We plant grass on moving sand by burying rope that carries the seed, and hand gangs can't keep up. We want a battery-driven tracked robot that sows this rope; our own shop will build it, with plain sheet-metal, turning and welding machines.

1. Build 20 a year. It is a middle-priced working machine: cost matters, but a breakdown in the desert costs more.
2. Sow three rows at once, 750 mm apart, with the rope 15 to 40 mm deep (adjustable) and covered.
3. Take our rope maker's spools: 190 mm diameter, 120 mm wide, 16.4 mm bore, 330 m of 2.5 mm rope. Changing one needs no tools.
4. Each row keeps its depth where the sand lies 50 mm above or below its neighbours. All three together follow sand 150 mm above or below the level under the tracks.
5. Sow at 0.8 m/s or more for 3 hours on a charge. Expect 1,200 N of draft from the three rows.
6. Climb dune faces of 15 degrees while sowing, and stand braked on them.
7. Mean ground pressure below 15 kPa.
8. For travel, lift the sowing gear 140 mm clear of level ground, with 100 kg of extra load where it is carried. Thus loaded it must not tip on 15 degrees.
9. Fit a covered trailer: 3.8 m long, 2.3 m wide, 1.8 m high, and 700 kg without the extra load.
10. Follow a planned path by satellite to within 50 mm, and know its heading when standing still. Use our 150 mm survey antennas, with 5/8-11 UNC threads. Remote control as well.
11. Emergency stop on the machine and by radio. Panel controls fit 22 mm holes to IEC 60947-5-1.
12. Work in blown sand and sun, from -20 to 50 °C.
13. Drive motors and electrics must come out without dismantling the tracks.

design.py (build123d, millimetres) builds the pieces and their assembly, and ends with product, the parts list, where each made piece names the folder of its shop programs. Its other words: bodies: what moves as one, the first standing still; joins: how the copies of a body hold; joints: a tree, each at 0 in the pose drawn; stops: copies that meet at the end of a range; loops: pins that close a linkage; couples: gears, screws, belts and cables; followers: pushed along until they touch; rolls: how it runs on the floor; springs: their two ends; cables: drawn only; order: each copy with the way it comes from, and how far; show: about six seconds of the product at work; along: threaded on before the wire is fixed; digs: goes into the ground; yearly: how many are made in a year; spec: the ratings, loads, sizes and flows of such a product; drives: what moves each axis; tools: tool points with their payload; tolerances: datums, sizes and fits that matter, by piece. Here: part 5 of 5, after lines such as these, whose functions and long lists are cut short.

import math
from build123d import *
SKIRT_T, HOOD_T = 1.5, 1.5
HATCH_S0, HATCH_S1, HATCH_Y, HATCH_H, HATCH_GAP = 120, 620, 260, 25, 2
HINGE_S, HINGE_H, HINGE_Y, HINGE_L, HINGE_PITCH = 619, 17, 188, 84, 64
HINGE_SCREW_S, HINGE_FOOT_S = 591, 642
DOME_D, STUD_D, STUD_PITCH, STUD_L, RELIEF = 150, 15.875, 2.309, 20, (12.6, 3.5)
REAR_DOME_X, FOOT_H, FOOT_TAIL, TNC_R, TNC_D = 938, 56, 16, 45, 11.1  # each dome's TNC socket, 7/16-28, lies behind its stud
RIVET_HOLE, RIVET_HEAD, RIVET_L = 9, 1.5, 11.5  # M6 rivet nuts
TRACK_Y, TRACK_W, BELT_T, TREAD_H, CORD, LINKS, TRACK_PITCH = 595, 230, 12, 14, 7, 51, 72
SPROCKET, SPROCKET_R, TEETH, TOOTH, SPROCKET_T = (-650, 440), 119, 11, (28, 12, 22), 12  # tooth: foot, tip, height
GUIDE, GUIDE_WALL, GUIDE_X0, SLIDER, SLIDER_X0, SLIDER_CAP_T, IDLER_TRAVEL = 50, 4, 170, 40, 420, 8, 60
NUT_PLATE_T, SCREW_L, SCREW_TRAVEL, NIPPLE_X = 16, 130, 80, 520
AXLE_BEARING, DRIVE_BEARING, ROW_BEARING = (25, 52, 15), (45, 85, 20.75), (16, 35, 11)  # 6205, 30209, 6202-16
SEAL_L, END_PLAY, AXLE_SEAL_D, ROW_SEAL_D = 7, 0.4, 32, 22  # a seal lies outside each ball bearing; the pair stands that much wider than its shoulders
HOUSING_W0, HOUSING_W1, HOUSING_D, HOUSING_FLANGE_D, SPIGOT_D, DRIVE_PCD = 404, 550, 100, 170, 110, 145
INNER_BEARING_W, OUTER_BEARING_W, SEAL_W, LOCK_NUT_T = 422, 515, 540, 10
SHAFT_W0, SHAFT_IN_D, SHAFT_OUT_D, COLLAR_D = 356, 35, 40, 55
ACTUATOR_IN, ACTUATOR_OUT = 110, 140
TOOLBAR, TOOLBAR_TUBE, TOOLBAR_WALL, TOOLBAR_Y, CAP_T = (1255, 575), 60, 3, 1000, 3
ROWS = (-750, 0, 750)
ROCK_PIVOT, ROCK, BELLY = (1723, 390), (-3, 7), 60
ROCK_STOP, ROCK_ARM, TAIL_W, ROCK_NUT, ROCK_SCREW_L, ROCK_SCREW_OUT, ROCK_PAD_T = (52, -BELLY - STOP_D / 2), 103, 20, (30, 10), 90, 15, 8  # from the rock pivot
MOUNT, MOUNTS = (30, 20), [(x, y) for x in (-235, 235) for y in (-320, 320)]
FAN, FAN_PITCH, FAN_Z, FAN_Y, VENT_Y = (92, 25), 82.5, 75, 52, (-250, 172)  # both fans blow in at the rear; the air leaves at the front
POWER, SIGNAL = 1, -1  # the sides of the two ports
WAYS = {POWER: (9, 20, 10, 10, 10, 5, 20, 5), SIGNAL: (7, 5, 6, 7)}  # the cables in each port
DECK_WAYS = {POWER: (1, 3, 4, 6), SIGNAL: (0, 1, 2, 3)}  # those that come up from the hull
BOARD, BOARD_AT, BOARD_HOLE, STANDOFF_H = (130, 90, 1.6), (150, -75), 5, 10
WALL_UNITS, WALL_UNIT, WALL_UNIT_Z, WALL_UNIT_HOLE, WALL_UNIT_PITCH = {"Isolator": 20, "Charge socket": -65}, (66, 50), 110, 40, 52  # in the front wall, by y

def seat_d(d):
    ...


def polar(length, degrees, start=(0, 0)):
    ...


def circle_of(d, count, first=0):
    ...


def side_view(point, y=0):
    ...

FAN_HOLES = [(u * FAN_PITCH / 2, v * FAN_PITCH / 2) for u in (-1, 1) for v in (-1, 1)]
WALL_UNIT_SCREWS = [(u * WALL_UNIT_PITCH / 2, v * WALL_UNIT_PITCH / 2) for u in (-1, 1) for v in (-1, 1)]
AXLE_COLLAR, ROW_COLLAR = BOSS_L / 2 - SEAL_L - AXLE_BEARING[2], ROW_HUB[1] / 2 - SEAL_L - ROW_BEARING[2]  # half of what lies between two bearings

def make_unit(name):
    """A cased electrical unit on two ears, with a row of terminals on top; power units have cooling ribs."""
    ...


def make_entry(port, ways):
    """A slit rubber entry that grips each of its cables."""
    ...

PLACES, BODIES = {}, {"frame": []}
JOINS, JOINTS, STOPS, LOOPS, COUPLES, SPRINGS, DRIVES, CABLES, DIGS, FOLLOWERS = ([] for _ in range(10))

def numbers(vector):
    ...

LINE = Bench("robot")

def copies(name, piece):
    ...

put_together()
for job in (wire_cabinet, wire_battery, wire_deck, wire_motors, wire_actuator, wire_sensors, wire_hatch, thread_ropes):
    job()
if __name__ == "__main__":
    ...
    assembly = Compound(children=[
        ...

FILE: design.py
        *copies("Deck power entry", make_entry(POWER, DECK_WAYS[POWER])),  # Deck power entry
        *copies("Cabinet power entry", make_entry(POWER, range(len(WAYS[POWER])))),  # Cabinet power entry
        *copies("Signal entry", make_entry(SIGNAL, DECK_WAYS[SIGNAL])),  # Signal entry
        *copies("Left servo driver", make_unit("Left servo driver")),  # Left servo driver
        *copies("Right servo driver", make_unit("Right servo driver")),  # Right servo driver
        *copies("Main fuse", make_unit("Main fuse")),  # Main fuse
        *copies("Charge fuse", make_unit("Charge fuse")),  # Charge fuse
        *copies("Contactor", make_unit("Contactor")),  # Contactor
        *copies("Precharge resistor", make_unit("Precharge resistor")),  # Precharge resistor
        *copies("Minus busbar", make_unit("Minus busbar")),  # Minus busbar
        *copies("Converter", make_unit("Converter")),  # Converter
        *copies("Navigation computer", make_unit("Navigation computer")),  # Navigation computer
        *copies("RTK receiver", make_unit("RTK receiver")),  # RTK receiver
        *copies("Radio", make_unit("Radio")),  # Radio
        *copies("Safety relay", make_unit("Safety relay")),  # Safety relay
        *copies("Terminal strip", make_unit("Terminal strip")),  # Terminal strip
        *copies("Actuator driver", make_unit("Actuator driver")),  # Actuator driver
        *copies("Brake chopper", make_unit("Brake chopper")),  # Brake chopper
        *copies("Brake resistor", make_unit("Brake resistor")),  # Brake resistor
    ])

GREEN, WHITE, BLACK, GREY = "#6a9a2c paint", "#eef0f4 paint", "#17181a paint", "#3a3a3c paint"
ZINC, BLACKENED, RUBBER = "zinc steel", "blackened steel", "black rubber"
S235, S355, DC01, C45, WEAR = "mild steel S235", "structural steel S355", "steel DC01", "steel C45", "wear steel 450 HB"
STAINLESS, AL6061, AL5052 = "stainless steel 304", "aluminium 6061-T6", "aluminium 5052-H32"
MOTOR = "brushless servo motor 48 V 2 kW 3000 rpm 6.4 N m, 130 flange, with 10 N m spring brake and 2500-line encoder"
REDUCER = "planetary reducer 45:1, 120 frame, hollow output 35 with two keyways"
ACTUATOR = "self-locking screw actuator 24 V 6 kN, stroke 250, with potentiometer and limit switches"
HINGE, LATCH = "friction torque hinge 6 N m", "quarter-turn latch with T-knob"
BEARING_6205, BEARING_6202 = "sealed ball bearing 6205-2RS C3 25 x 52 x 15", "sealed ball bearing 6202-16-2RS C3 16 x 35 x 11"
TAPER_BEARING = "tapered roller bearing 30209 45 x 85 x 20.75"


def made(folder, material, finish, **more):
    return {"folder": folder, "material": material, "finish": finish, **more}


def bought(name, finish, material=None, grams=None, threads=()):
    return {key: value for key, value in dict(bought=name, finish=finish, material=material, grams=grams, threads=threads).items() if value}


def thread(male, d, pitch, start, length):
    return {"male": male, "d": d, "pitch": pitch, "from": list(start), "to": [*start[:2], start[2] + length]}


def tapped_plate(d, pitch, t):
    return [{"male": False, "d": d, "pitch": pitch, "from": [-t / 2, 0, 0], "to": [t / 2, 0, 0]}]


def seats(d, grade, heights):
    return {"general": "ISO 2768-mK", "features": [{"at": [0, d / 2, z], "size": f"js{grade}", "ra": 0.8} for z in heights]}


def bearing_pair(d, grade, shoulder_d, z):
    """Two seats, and the shoulders between them, whose distance sets the end play."""
    sizes = seats(seat_d(d), grade, [z + 6, -z - 6])
    return sizes | {"datums": [[0, shoulder_d / 2, -z]], "features": [*sizes["features"], {"at": [0, shoulder_d / 2, z], "place": 0.1}]}


def each_row(**moves):
    return {f"row {k + 1} {part.replace('_', ' ')}": value for k in range(len(ROWS)) for part, value in moves.items()}


AT_WORK = dict(float=16, beam=2)  # a row on level ground
BARREL = thread(True, 22, 1.5, (0, 0, 0), -16)
WALL_UNIT_THREADS = [thread(False, 4, 0.7, (*p, 0), -10) for p in WALL_UNIT_SCREWS]
RIVET_NUT = bought("flat-head rivet nut M6", ZINC, "steel", 4, [thread(False, 6, 1, (0, 0, RIVET_HEAD), -RIVET_HEAD - RIVET_L)]) | {"set": True}

product = {
    "name": "Tracked desert sand-fixing robot that sows seed rope",
    "yearly": 20,
    "pieces": {
        "Skirt front": made("skirt_front", DC01, GREEN),
        "Left skirt": made("left_skirt", DC01, GREEN),
        "Right skirt": made("right_skirt", DC01, GREEN),
        "Skirt corner": made("skirt_corner", DC01, GREEN),
        "Left rear skirt": made("left_rear_skirt", DC01, GREEN),
        "Right rear skirt": made("right_rear_skirt", DC01, GREEN),
        "Hood top": made("hood_top", DC01, WHITE),
        "Hood side": made("hood_side", DC01, WHITE),
        "Tower front": made("tower_front", DC01, WHITE),
        "Tower back": made("tower_back", DC01, WHITE),
        "Tower side": made("tower_side", DC01, WHITE),
        "Hatch": made("hatch", DC01, WHITE),
        "Hatch baffle": made("hatch_baffle", DC01, WHITE),
        "Roof doubler": made("roof_doubler", S235, WHITE),
        "Hatch gasket": made("hatch_gasket", "foam", "dark grey foam"),
        "Antenna foot": made("antenna_foot", AL6061, BLACK),
        "Mast": made("mast", S235, BLACK),
        "Mast arm": made("mast_arm", S235, BLACK),
        "Mast flange": made("mast_flange", S235, BLACK),
        "Mast cap": made("mast_cap", S235, BLACK),
        "Frame rail": made("frame_rail", S235, BLACK),
        "Frame cross tube": made("frame_cross_tube", S235, BLACK),
        "Frame post": made("frame_post", S235, BLACK),
        "Hoop post": made("hoop_post", S235, BLACK),
        "Roof bar": made("roof_bar", S235, BLACK),
        "Frame foot": made("frame_foot", S235, BLACK),
        "Hull tub": made("hull_tub", S235, GREY),
        "Hull nose": made("hull_nose", S235, GREY),
        "Nose rib": made("nose_rib", S235, GREY),
        "Hull bulkhead": made("hull_bulkhead", S235, GREY),
        "Hull rear wall": made("hull_rear_wall", S235, GREY),
        "Hull sill": made("hull_sill", S235, GREY),
        "Drive doubler": made("drive_doubler", S235, GREY),
        "Battery cradle": made("battery_cradle", S235, GREY),
        "Hull lug": made("hull_lug", S235, GREY),
        "Hitch tower": made("hitch_tower", S235, GREY),
        "Tower sleeve": made("tower_sleeve", S235, GREY),
        "Battery strap": made("battery_strap", S235, ZINC),
        "Battery pad": made("battery_pad", "rubber EPDM", RUBBER),
        "Battery bed": made("battery_bed", "rubber EPDM", RUBBER),
        "Deck": made("deck", AL5052, "aluminium"),
        "Deck gasket": made("deck_gasket", "rubber EPDM", RUBBER),
        "Motor cover": made("motor_cover", AL5052, "aluminium"),
        "Cover gasket": made("cover_gasket", "rubber EPDM", RUBBER),
        "Cabinet": made("cabinet", AL5052, "aluminium"),
        "Cabinet lid": made("cabinet_lid", AL5052, "aluminium"),
        "Lid gasket": made("lid_gasket", "rubber EPDM", RUBBER),
        "Lid strip": made("lid_strip", AL5052, "aluminium"),
        "Track side plate": made("track_side_plate", S355, BLACK),
        "Track top strip": made("track_top_strip", S355, BLACK),
        "Cross beam": made("cross_beam", S355, BLACK),
        "Beam sleeve": made("beam_sleeve", S355, BLACK),
        "Roller post": made("roller_post", S355, BLACK),
        "Swing arm": made("swing_arm", S355, BLACK),
        "Pivot boss": made("pivot_boss", S355, BLACK),
        "Wheel boss": made("wheel_boss", S355, BLACK),
        "Spring seat": made("spring_seat", S355, BLACK),
        "Idler guide": made("idler_guide", S355, BLACK),
        "Nut plate": made("nut_plate", S355, BLACK, threads=tapped_plate(16, 2, NUT_PLATE_T)),
        "Idler slider": made("idler_slider", S355, BLACK),
        "Slider cap": made("slider_cap", S355, BLACK),
        "Idler eye": made("idler_eye", S355, BLACK),
        "Scraper post": made("scraper_post", S355, BLACK),
        "Drive housing": made("drive_housing", S355, BLACK),
        "Road spring": made("road_spring", "spring steel", BLACK),
        "End spring": made("end_spring", "spring steel", BLACK),
        "Recoil spring": made("recoil_spring", "spring steel", BLACK),
        "Down spring": made("down_spring", "spring steel", BLACK),
        "Rock spring": made("rock_spring", "spring steel", BLACK),
        "Brake spring": made("brake_spring", STAINLESS, "stainless steel"),
        "Axle": made("axle", C45, BLACKENED),
        "Sprocket hub": made("sprocket_hub", C45, BLACKENED),
        "Drive shaft": made("drive_shaft", "alloy steel 42CrMo4", BLACKENED),
        "Sprocket": made("sprocket", WEAR, BLACK),
        "Shaft end cap": made("shaft_end_cap", S235, ZINC),
        "Spring pad": made("spring_pad", S235, ZINC),
        "Tyre": made("tyre", "rubber NR", RUBBER),
        "Road wheel": made("road_wheel", AL6061, BLACK),
        "Top roller": made("top_roller", AL6061, "black anodised"),
        "Idler hub": made("idler_hub", S355, BLACK),
        "Idler web": made("idler_web", S355, BLACK),
        "Idler rim": made("idler_rim", S355, BLACK),
        "Sand scraper": made("sand_scraper", "acetal (POM)", "black plastic"),
        "Fork pin": made("fork_pin", C45, ZINC),
        "Link pin": made("link_pin", C45, ZINC),
        "Spring pin": made("spring_pin", C45, ZINC),
        "Hitch pin": made("hitch_pin", C45, ZINC),
        "Actuator pin": made("actuator_pin", C45, ZINC),
        "Tower pin": made("tower_pin", C45, ZINC),
        "Top pivot pin": made("top_pivot_pin", C45, ZINC),
        "Headstock pin": made("headstock_pin", C45, ZINC),
        "Lift arm": made("lift_arm", S355, GREEN),
        "Lift cross tube": made("lift_cross_tube", S355, GREEN),
        "Actuator lug": made("actuator_lug", S355, GREEN),
        "Top link": made("top_link", S355, GREEN),
        "Top link brace": made("top_link_brace", S355, GREEN),
        "Toolbar": made("toolbar", S355, GREEN),
        "Toolbar cap": made("toolbar_cap", S355, GREEN),
        "Toolbar lug": made("toolbar_lug", S355, GREEN),
        "Left headstock leg": made("left_headstock_leg", S355, GREEN),
        "Right headstock leg": made("right_headstock_leg", S355, GREEN),
        "Apex bar": made("apex_bar", S355, GREEN),
        "Headstock lug": made("headstock_lug", S355, GREEN),
        "Hitch boss": made("pivot_boss", S355, GREEN),
        "Front clamp plate": made("front_clamp_plate", S235, GREEN),
        "Rear clamp plate": made("rear_clamp_plate", S235, GREEN),
        "Head cheek": made("head_cheek", S235, GREEN),
        "Float stop": made("float_stop", S235, GREEN),
        "Row link": made("row_link", S235, GREEN),
        "Carrier cheek": made("carrier_cheek", S235, GREEN),
        "Post socket": made("post_socket", S235, GREEN),
        "Spool post": made("spool_post", S235, GREEN),
        "Spool spindle": made("spool_spindle", S235, GREEN),
        "Row beam plate": made("row_beam_plate", S235, GREEN),
        "Press wheel arm": made("press_wheel_arm", S235, GREEN),
        "Row top plate": made("row_top_plate", S235, GREEN),
        "Row end plate": made("row_end_plate", S235, GREEN),
        "Disc scraper": made("disc_scraper", S235, GREEN),
        "Rock stop": made("rock_stop", S235, GREEN),
        "Rock seat": made("rock_seat", S235, GREEN),
        "Rock nut plate": made("rock_nut_plate", S235, GREEN, threads=tapped_plate(12, 1.75, ROCK_NUT[1])),
        "Rock pad": made("rock_pad", S235, ZINC),
        "Guide holder": made("guide_holder", S235, GREEN),
        "Row hub": made("row_hub", S235, GREEN),
        "Press wheel web": made("press_wheel_web", S235, GREEN),
        "Press wheel rim": made("press_wheel_rim", S235, "steel", inside=GREEN),
        "Depth drum": made("depth_drum", DC01, GREEN),
        "Opener disc": made("opener_disc", WEAR, GREEN),
        "Disc spacer": made("disc_spacer", STAINLESS, "stainless steel"),
        "Press wheel spacer": made("press_wheel_spacer", STAINLESS, "stainless steel"),
        "Distance tube": made("distance_tube", S235, ZINC),
        "Rope guide": made("rope_guide", STAINLESS, GREEN),
        "Guide shoe": made("guide_shoe", STAINLESS, GREEN),
        "Felt washer": made("felt_washer", "felt", "grey felt"),
        "Controller board": made("controller_board", "FR4", "green"),
        "Hex bolt M6x20, thread lock": bought("ISO4017 M6x20", ZINC),
        "Hex bolt M8x12, thread lock": bought("ISO4017 M8x12", ZINC),
        "Hex bolt M8x20": bought("ISO4017 M8x20", ZINC),
        "Hex bolt M8x20, thread lock": bought("ISO4017 M8x20", ZINC),
        "Hex bolt M10x25, thread lock": bought("ISO4017 M10x25", ZINC),
        "Hex bolt M10x80, thread lock": bought("ISO4017 M10x80", ZINC),
        "Hex bolt M12x25, thread lock": bought("ISO4017 M12x25", ZINC),
        "Hex bolt M12x30, thread lock": bought("ISO4017 M12x30", ZINC),
        "Hex bolt M12x75": bought("ISO4017 M12x75", ZINC),
        "Hex bolt M12x90": bought("ISO4017 M12x90", ZINC),
        "Disc bolt": bought("hexagon bolt ISO 4014 M16 x 110, 8.8", ZINC, "steel", 200, [thread(True, 16, 2, (0, 0, -72), -38)]),
        "Press wheel bolt": bought("hexagon bolt ISO 4014 M16 x 120, 8.8", ZINC, "steel", 215, [thread(True, 16, 2, (0, 0, -82), -38)]),
        "Cap screw M3x6": bought("ISO4762 M3x6", ZINC),
        "Cap screw M4x10, thread lock": bought("ISO4762 M4x10", ZINC),
        "Cap screw M8x25, thread lock": bought("ISO4762 M8x25", ZINC),
        "Button screw M4x20": bought("ISO7380 M4x20", ZINC),
        "Button screw M4x14": bought("ISO7380 M4x14", ZINC),
        "Button screw M5x8, thread lock": bought("ISO7380 M5x8", BLACKENED),
        "Button screw M5x10, thread lock": bought("ISO7380 M5x10", ZINC),
        "Button screw M6x12, thread lock": bought("ISO7380 M6x12", BLACKENED),
        "Button screw M6x16, thread lock": bought("ISO7380 M6x16", BLACKENED),
        "Button screw M8x10, thread lock": bought("ISO7380 M8x10", ZINC),
        "Lock nut M8": bought("ISO7040 M8", ZINC),
        "Lock nut M12": bought("ISO7040 M12", ZINC),
        "Lock nut M16": bought("ISO7040 M16", ZINC),
        "Spool stud, thread lock": bought("ROD M8x50", ZINC),
        "Tension screw": bought("ISO4017 M16x130", ZINC),
        "Thin nut M12": bought("ISO4035 M12", ZINC),
        "Thin nut M16": bought("ISO4035 M16", ZINC),
        "Thin nut M16, thread lock": bought("ISO4035 M16", ZINC),
        "Knurled nut": bought("self-locking knurled nut M8 with nylon insert", BLACKENED, "steel", 55, [thread(False, 8, 1.25, (0, 0, 0), 18.4)]),
        "Clinch nut M4": bought("CLINCH M4", ZINC),
        "Clinch nut M5": bought("CLINCH M5", ZINC),
        "Clinch nut M6": bought("CLINCH M6", ZINC),
        "Rivet nut M6": RIVET_NUT,
        "Sill rivet nut M6": RIVET_NUT,
        "Washer M12": bought("ISO7089 M12", ZINC),
        "Wide washer M8": bought("wide washer ISO 7093 8.4 x 24 x 2", ZINC, "steel", 6),
        "Wide washer M10": bought("wide washer ISO 7093 10.5 x 30 x 2.5", ZINC, "steel", 12),
        "E-clip": bought("DIN6799 12", BLACKENED),
        "Panel nut": bought("panel nut M22 x 1.5", ZINC, "steel", 9, [thread(False, 22, 1.5, (0, 0, 0), 5)]),
        "Standoff": bought("hexagon spacer M3 x 10, male and female", "brass", "brass", 2, [thread(True, 3, 0.5, (0, 0, 0), -5), thread(False, 3, 0.5, (0, 0, STANDOFF_H), -7)]),
        "Bush": bought("dry composite bush 16 x 18 x 20", "bronze", "bronze", 8),
        "Flanged bush": bought("flanged dry composite bush 16 x 18 x 17", "bronze", "bronze", 9),
        "Axle bearing inner ring": bought(BEARING_6205, "steel", "steel", 42),
        "Axle bearing outer ring": bought(BEARING_6205, "steel", "steel", 86),
        "Wheel bearing inner ring": bought(BEARING_6202, "steel", "steel", 15),
        "Wheel bearing outer ring": bought(BEARING_6202, "steel", "steel", 30),
        "Drive bearing cone": bought(TAPER_BEARING, "steel", "steel", 320),
        "Drive bearing cup": bought(TAPER_BEARING, "steel", "steel", 160),
        "Shaft seal": bought("double-lip shaft seal 55 x 85 x 8, NBR", RUBBER, "rubber NBR", 40),
        "Axle seal": bought("cassette seal 32 x 52 x 7 with its own wear sleeve, NBR", RUBBER, "rubber NBR", 22),
        "Wheel seal": bought("triple-lip seal 22 x 35 x 7, NBR", RUBBER, "rubber NBR", 9),
        "V-ring": bought("V-ring for a 30 shaft, NBR", RUBBER, "rubber NBR", 2),
        "Grease nipple": bought("grease nipple DIN 71412 A M6", ZINC, "steel", 3, [thread(True, 6, 1, (0, 0, 0), -GUIDE_WALL)]),
        "Shaft nut, thread lock": bought("shaft nut KM9 M45 x 1.5", ZINC, "steel", 120, [thread(False, 45, 1.5, (0, 0, 0), LOCK_NUT_T)]),
        "Reducer key": bought("parallel key DIN 6885 A 10 x 8 x 45", "steel", "steel", 27),
        "Sprocket key": bought("parallel key DIN 6885 A 12 x 8 x 50", "steel", "steel", 36),
        "Bump stop": bought("polyurethane buffer 48 x 70, 90 Shore A, with M8 stud", RUBBER, "rubber PU", 125, [thread(True, 8, 1.25, (0, 0, 0), 7.5)]),
        "Tall bump stop": bought("polyurethane buffer 48 x 80, 90 Shore A, with M8 stud", RUBBER, "rubber PU", 140, [thread(True, 8, 1.25, (0, 0, 0), 7.5)]),
        "Track": bought("steel-corded rubber track belt 230 x 72 x 51", RUBBER, "rubber NR", 24000),
        "Reducer case": bought(REDUCER, "dark grey paint", "steel", 6200, [thread(False, 8, 1.25, (*p, 0), 18) for p in circle_of(DRIVE_PCD, 4, 45)]),
        "Reducer input": bought(REDUCER, "steel", "steel", 800),
        "Reducer output": bought(REDUCER, "steel", "steel", 1600),
        "Motor case": bought(MOTOR, BLACK, "aluminium", 7200),
        "Motor rotor": bought(MOTOR, "steel", "steel", 2700),
        "Motor power plug": bought("angled M40 motor plug 70 A, three phases, earth and brake", "nickel", "zinc", 380),
        "Motor encoder plug": bought("angled M17 encoder plug, 12 poles", "nickel", "zinc", 55),
        "Actuator case": bought(ACTUATOR, "dark grey paint", "aluminium", 4450),
        "Actuator rod": bought(ACTUATOR, "stainless steel", "stainless steel", 1000),
        "Spool": bought("rope spool 190 x 120, bore 16.4", "#6f9484 plastic", "PP", 330),
        "Seed rope": bought("seed rope 2.5 mm, 330 m", "white fabric", "fabric", 700),
        "Antenna dome": bought("GNSS survey antenna 150 mm, 5/8-11 UNC, TNC socket, 5 V", "white plastic", "ASA", 400, [thread(False, STUD_D, STUD_PITCH, (0, 0, 0), STUD_L + 1), thread(True, TNC_D, 0.907, (TNC_R, 0, 0), 10)]),
        "Antenna plug": bought("TNC crimp plug with boot, for 5 mm coax", "black plastic", "brass", 14, [thread(False, TNC_D, 0.907, (0, 0, 0), 8)]),
        "Hinge base": bought(HINGE, WHITE, "stainless steel", 130, [thread(False, 5, 0.8, (HINGE_FOOT_S - HINGE_S, y * HINGE_PITCH / 2, -HINGE_H), 7) for y in (-1, 1)]),
        "Hinge leaf": bought(HINGE, WHITE, "stainless steel", 110, [thread(False, 5, 0.8, (HINGE_SCREW_S - HINGE_S, y * HINGE_PITCH / 2, HATCH_H - HOOD_T - HINGE_H), -5) for y in (-1, 1)]),
        "Latch housing": bought(LATCH, "chrome", "zinc", 45, [thread(True, 22, 1.5, (0, 0, 0), -18)]),
        "Latch knob": bought(LATCH, "chrome", "zinc", 55, [thread(False, 5, 0.8, (0, 0, -HATCH_H - HOOD_T - 2.9), 11.9)]),
        "Latch cam": bought("cam tongue 24 mm for quarter-turn latch", ZINC, "steel", 13),
        "Stop button": bought("emergency stop button, 22 mm, twist release, two contacts 24 V 6 A", "#c8202a plastic", "PA6", 35, [BARREL]),
        "Start button": bought("push button, 22 mm, two contacts 24 V 2 A", "#1f8a5a plastic", "PA6", 20, [BARREL]),
        "Mode selector": bought("selector switch off-remote-auto, 22 mm, 24 V 2 A", "black plastic", "PA6", 25, [BARREL]),
        "Isolator": bought("battery isolator switch 250 A 60 V", "#c8202a plastic", "PA6-GF30", 260, WALL_UNIT_THREADS),
        "Charge socket": bought("two-pole charge socket 60 V 50 A", "black plastic", "PA6-GF30", 180, WALL_UNIT_THREADS),
        "Shell socket": bought("round multipole socket with two coax and one Ethernet contact, 24 V 6 A, IP67", "black plastic", "aluminium", 170, [*WALL_UNIT_THREADS, thread(True, WALL_UNIT_HOLE - 1, 1.5, (0, 0, 20), -14)]),
        "Shell plug": bought("round multipole plug with two coax and one Ethernet contact, 24 V 6 A, IP67", "black plastic", "aluminium", 140, [thread(False, WALL_UNIT_HOLE - 1, 1.5, (0, 0, 0), -12)]),
        "Guide eyelet": bought("ceramic thread eyelet, bore 8", "white ceramic", "ceramic", 9),
        "Coax grommet": bought("closed grommet for a 20 mm hole in 3 mm", RUBBER, "rubber EPDM", 3),
        "Mast grommet": bought("closed grommet for a 20 mm hole in 2 mm", RUBBER, "rubber EPDM", 3),
        "Roof grommet": bought("closed grommet for a 12 mm hole in 1.5 mm", RUBBER, "rubber EPDM", 1),
        "Cable saddle": bought("cable saddle for three 5 mm leads, M5", "black plastic", "PA6", 14, [thread(False, 5, 0.8, (0, 0, 0), -10)]),
        "Camera": bought("camera, IP67, Ethernet, 24 V 3 W", "black plastic", "aluminium", 160, [thread(True, 16, 2, (0, 0, 0), -14)]),
        "Radio antenna": bought("puck antenna 900 MHz", "white plastic", "ASA", 90, [thread(True, 16, 2, (0, 0, 0), -14)]),
        "Battery": bought("LiFePO4 battery 51.2 V 150 Ah with BMS protection, thermistors, heater, and its own 200 A fuse and contactor", "#24406e paint", "steel", 70000),
        "Battery plug": bought("angled touch-safe battery plug with latch, keyed: 200 A, or data", "#e07020 plastic", "PA6-GF30", 60),
        "Fan": bought("fan 92 x 25, 24 V 4 W", "black plastic", "PBT-GF30", 100, [thread(False, 4, 0.7, (*p, 0), FAN[1]) for p in FAN_HOLES]),
        "Fan filter": bought("fan guard 92 with dust filter mat", "black plastic", "PA6-GF30", 35),
        "Hull fan": bought("filter fan 250 x 250, 24 V 40 W, 230 m3/h, IP54", "grey plastic", "ABS", 1900),
        "Hull vent": bought("outlet grille 150 x 150 with dust filter mat, IP54", "grey plastic", "ABS", 140),
        "Rubber mount": bought("rubber mount 30 x 20, M8 both ends", RUBBER, "rubber NR", 40, [thread(False, 8, 1.25, (0, 0, 0), 8.5), thread(False, 8, 1.25, (0, 0, MOUNT[1]), -8.5)]),
        "Deck power entry": bought("slit entry grommet for an 80 mm hole, pierced for 4 power cables", RUBBER, "rubber EPDM", 38),
        "Cabinet power entry": bought("slit entry grommet for an 80 mm hole, pierced for 8 cables", RUBBER, "rubber EPDM", 36),
        "Signal entry": bought("slit entry grommet for a 50 mm hole, pierced for 4 signal cables", RUBBER, "rubber EPDM", 18),
        "Left servo driver": bought("servo driver 48 V 60 A, 120 A peak, CANopen, safe torque off, quick-stop input with ramp", BLACK, "aluminium", 1300),
        "Right servo driver": bought("servo driver 48 V 60 A, 120 A peak, CANopen, safe torque off, quick-stop input with ramp", BLACK, "aluminium", 1300),
        "Main fuse": bought("fuse 150 A 80 V in covered holder", "black plastic", "PA6-GF30", 120),
        "Charge fuse": bought("fuse 50 A 80 V in covered holder", "black plastic", "PA6-GF30", 50),
        "Contactor": bought("DC contactor 250 A with mirror contact, coil 24 V 4 W with suppressor", "black plastic", "PA6-GF30", 430),
        "Precharge resistor": bought("precharge resistor 100 ohm 50 W", "brass", "aluminium", 40),
        "Minus busbar": bought("covered busbar 250 A", "black plastic", "PA6-GF30", 220),
        "Converter": bought("DC-DC converter 48 V to 24 V 30 A, fused inlet", "aluminium", "aluminium", 900),
        "Navigation computer": bought("fanless navigation computer 24 V 30 W, CAN, Ethernet", "dark grey paint", "aluminium", 1400),
        "RTK receiver": bought("dual-antenna RTK receiver with inertial unit, 24 V 4 W", "#24406e paint", "aluminium", 350),
        "Radio": bought("radio modem and remote receiver with radio stop, 24 V 3 W", "dark grey paint", "aluminium", 180),
        "Safety relay": bought("two-channel safety relay 24 V 6 A, with instant contacts and contacts delayed by 3.5 s, monitored reset and feedback loop", "yellow plastic", "PA6", 200),

        "Terminal strip": bought("fused terminal strip 24 V 30 A, 7 ways", "grey plastic", "PA6", 200),
        "Actuator driver": bought("actuator driver 24 V 20 A, CAN, safe torque off, with potentiometer and limit inputs", BLACK, "aluminium", 260),
        "Brake chopper": bought("brake chopper 59.5 V 50 A", BLACK, "aluminium", 320),
        "Brake resistor": bought("brake resistor 1.5 ohm 800 W, 2.2 kW for 60 s, with thermal switch, IP65", "aluminium", "aluminium", 1200),
    },
    "bodies": BODIES,
    "joins": JOINS,
    "joints": JOINTS,
    "stops": STOPS,
    "loops": LOOPS,
    "couples": COUPLES,
    "followers": FOLLOWERS,
    "springs": SPRINGS,
    "drives": DRIVES,
    "rolls": {"along": [-1, 0, 0], "wheels": []},
    "digs": DIGS,
    "tools": [{"on": "Toolbar-1", "at": [TOOLBAR[0], 0, TOOLBAR[1]], "payload_kg": 100}],
    # 51.2 V, 150 A: battery with its own fuse and contactor, plugs, main fuse, isolator, contactor with its precharge resistor, two servo drivers; 25 mm2, then 16 mm2; back by the minus busbar.
    # The charge socket (58.4 V, 40 A) reaches the battery through its own 50 A fuse and the main fuse; the battery warms itself before it charges below 0 C.
    # When the battery takes no braking current, the chopper on the drivers' side of the contactor burns it in the brake resistor (2.2 kW; 6 mm2).
    # Each servo driver feeds its motor (45 A, 60 A peak; 10 mm2, 20 mm across) and brake (24 V, 0.8 A) by the orange cable, and reads its encoder (5 V) by the grey one.
    # 24 V, 30 A: converter, fused terminal strip; computer 1.3 A with the camera, RTK receiver with both domes, radio, safety relay, controller board, actuator driver, hull fan 1.7 A.
    # The actuator driver feeds the actuator (14 A peak) and reads its potentiometer and limit switches by one cable.
    # Safe 24 V, 6 A: both stop buttons, in series, and the radio's stop contact drop the safety relay. At once it cuts the actuator's torque and has both track drives ramp down;
    # after 3.5 s it cuts the drives' torque, the contactor's coil and the brakes' supply.
    # The brake resistor's thermal switch lies in series with the radio's stop contact, and opens when the resistor overheats.
    # The relay comes back only by the start button, and only if the contactor's mirror contact shows that it has opened.
    # The controller board switches the coil (0.2 A) and both cabinet fans (0.2 A each; both blow in), and reads the start button and the mode selector.
    # Its JST plugs can't be swapped: supply VH 2-way; fans XH 2-way, wired alike; coil XH 3-way; safety relay XH 4-way; start PH 2-way; mode PH 3-way; CAN PH 4-way.
    # CAN, violet: controller board, actuator driver, computer, left driver, right driver; battery, radio and RTK receiver have ports of their own.
    # Both stops, start, mode, camera, radio antenna and rear dome reach the cabinet by the shell's plug, so the shell lifts off without unwiring.
    "cables": CABLES,
    "order": LINE.steps,
    "show": [
        {"move": {"hitch lift": ACTUATOR_IN, "hitch float.slide": 0, **each_row(beam=ROCK[1])}, "seconds": 1},  # raised to travel
        {"move": {"hitch lift": -12, "hitch float.slide": 0}, "seconds": 0.7},  # the press wheels touch
        {"move": {"hitch lift": -69, "hitch float.slide": 0, **each_row(**AT_WORK)}, "seconds": 0.5},  # the discs go in as far as their drums
        {"move": {"hitch lift": -ACTUATOR_OUT, "hitch float.slide": 73}, "seconds": 0.5},  # the hitch floats
        {"move": {"roll": 2 * TEETH * TRACK_PITCH, "left sprocket": 720, "right sprocket": 720, **each_row(disc=660, press_wheel=860, spool=-1080)}, "seconds": 2.6, "steady": True},
        {"move": {"hitch lift": 0, "hitch float.slide": 0, **each_row(float=0, beam=0)}, "seconds": 0.7},
    ],
    "tolerances": {
        "Axle": bearing_pair(AXLE_BEARING[0], 6, 28, AXLE_COLLAR),
        "Wheel boss": bearing_pair(AXLE_BEARING[1], 7, 49, AXLE_COLLAR - END_PLAY / 2),
        "Row hub": bearing_pair(ROW_BEARING[1], 7, 32, ROW_COLLAR - END_PLAY / 2),
        "Distance tube": {"general": "ISO 2768-fK"},
        "Drive housing": seats(seat_d(DRIVE_BEARING[1]), 7, [w + 10 - HOUSING_W0 for w in (INNER_BEARING_W, OUTER_BEARING_W)]),
        "Drive shaft": seats(seat_d(DRIVE_BEARING[0]), 5, [INNER_BEARING_W + 10 - SHAFT_W0]),
        "Sprocket hub": seats(SHAFT_OUT_D, 7, [30]),
    },
    "spec": {
        "grams": 550000,
        "volts": 51.2, "watts": 2000, "run_hours": 3, "use": "vehicle, outdoor", "celsius": [-20, 50],
        "hot": {"Battery-1": 45},  # its heating foils lie between the cells, and its thermistors cut them off there
        "loads": [
            {"on": "Toolbar-1", "newtons": 1200, "way": [1, 0, 0], "at": [TOOLBAR[0] + TOOLBAR_TUBE / 2, 0, TOOLBAR[1]]},  # the draft of three rows
            {"on": "Sprocket-1", "newtons": 3900, "way": numbers(side_view(polar(1, -20))), "at": numbers(side_view(SPROCKET, -TRACK_Y))},  # a track's pull at peak torque
        ],
    },
}
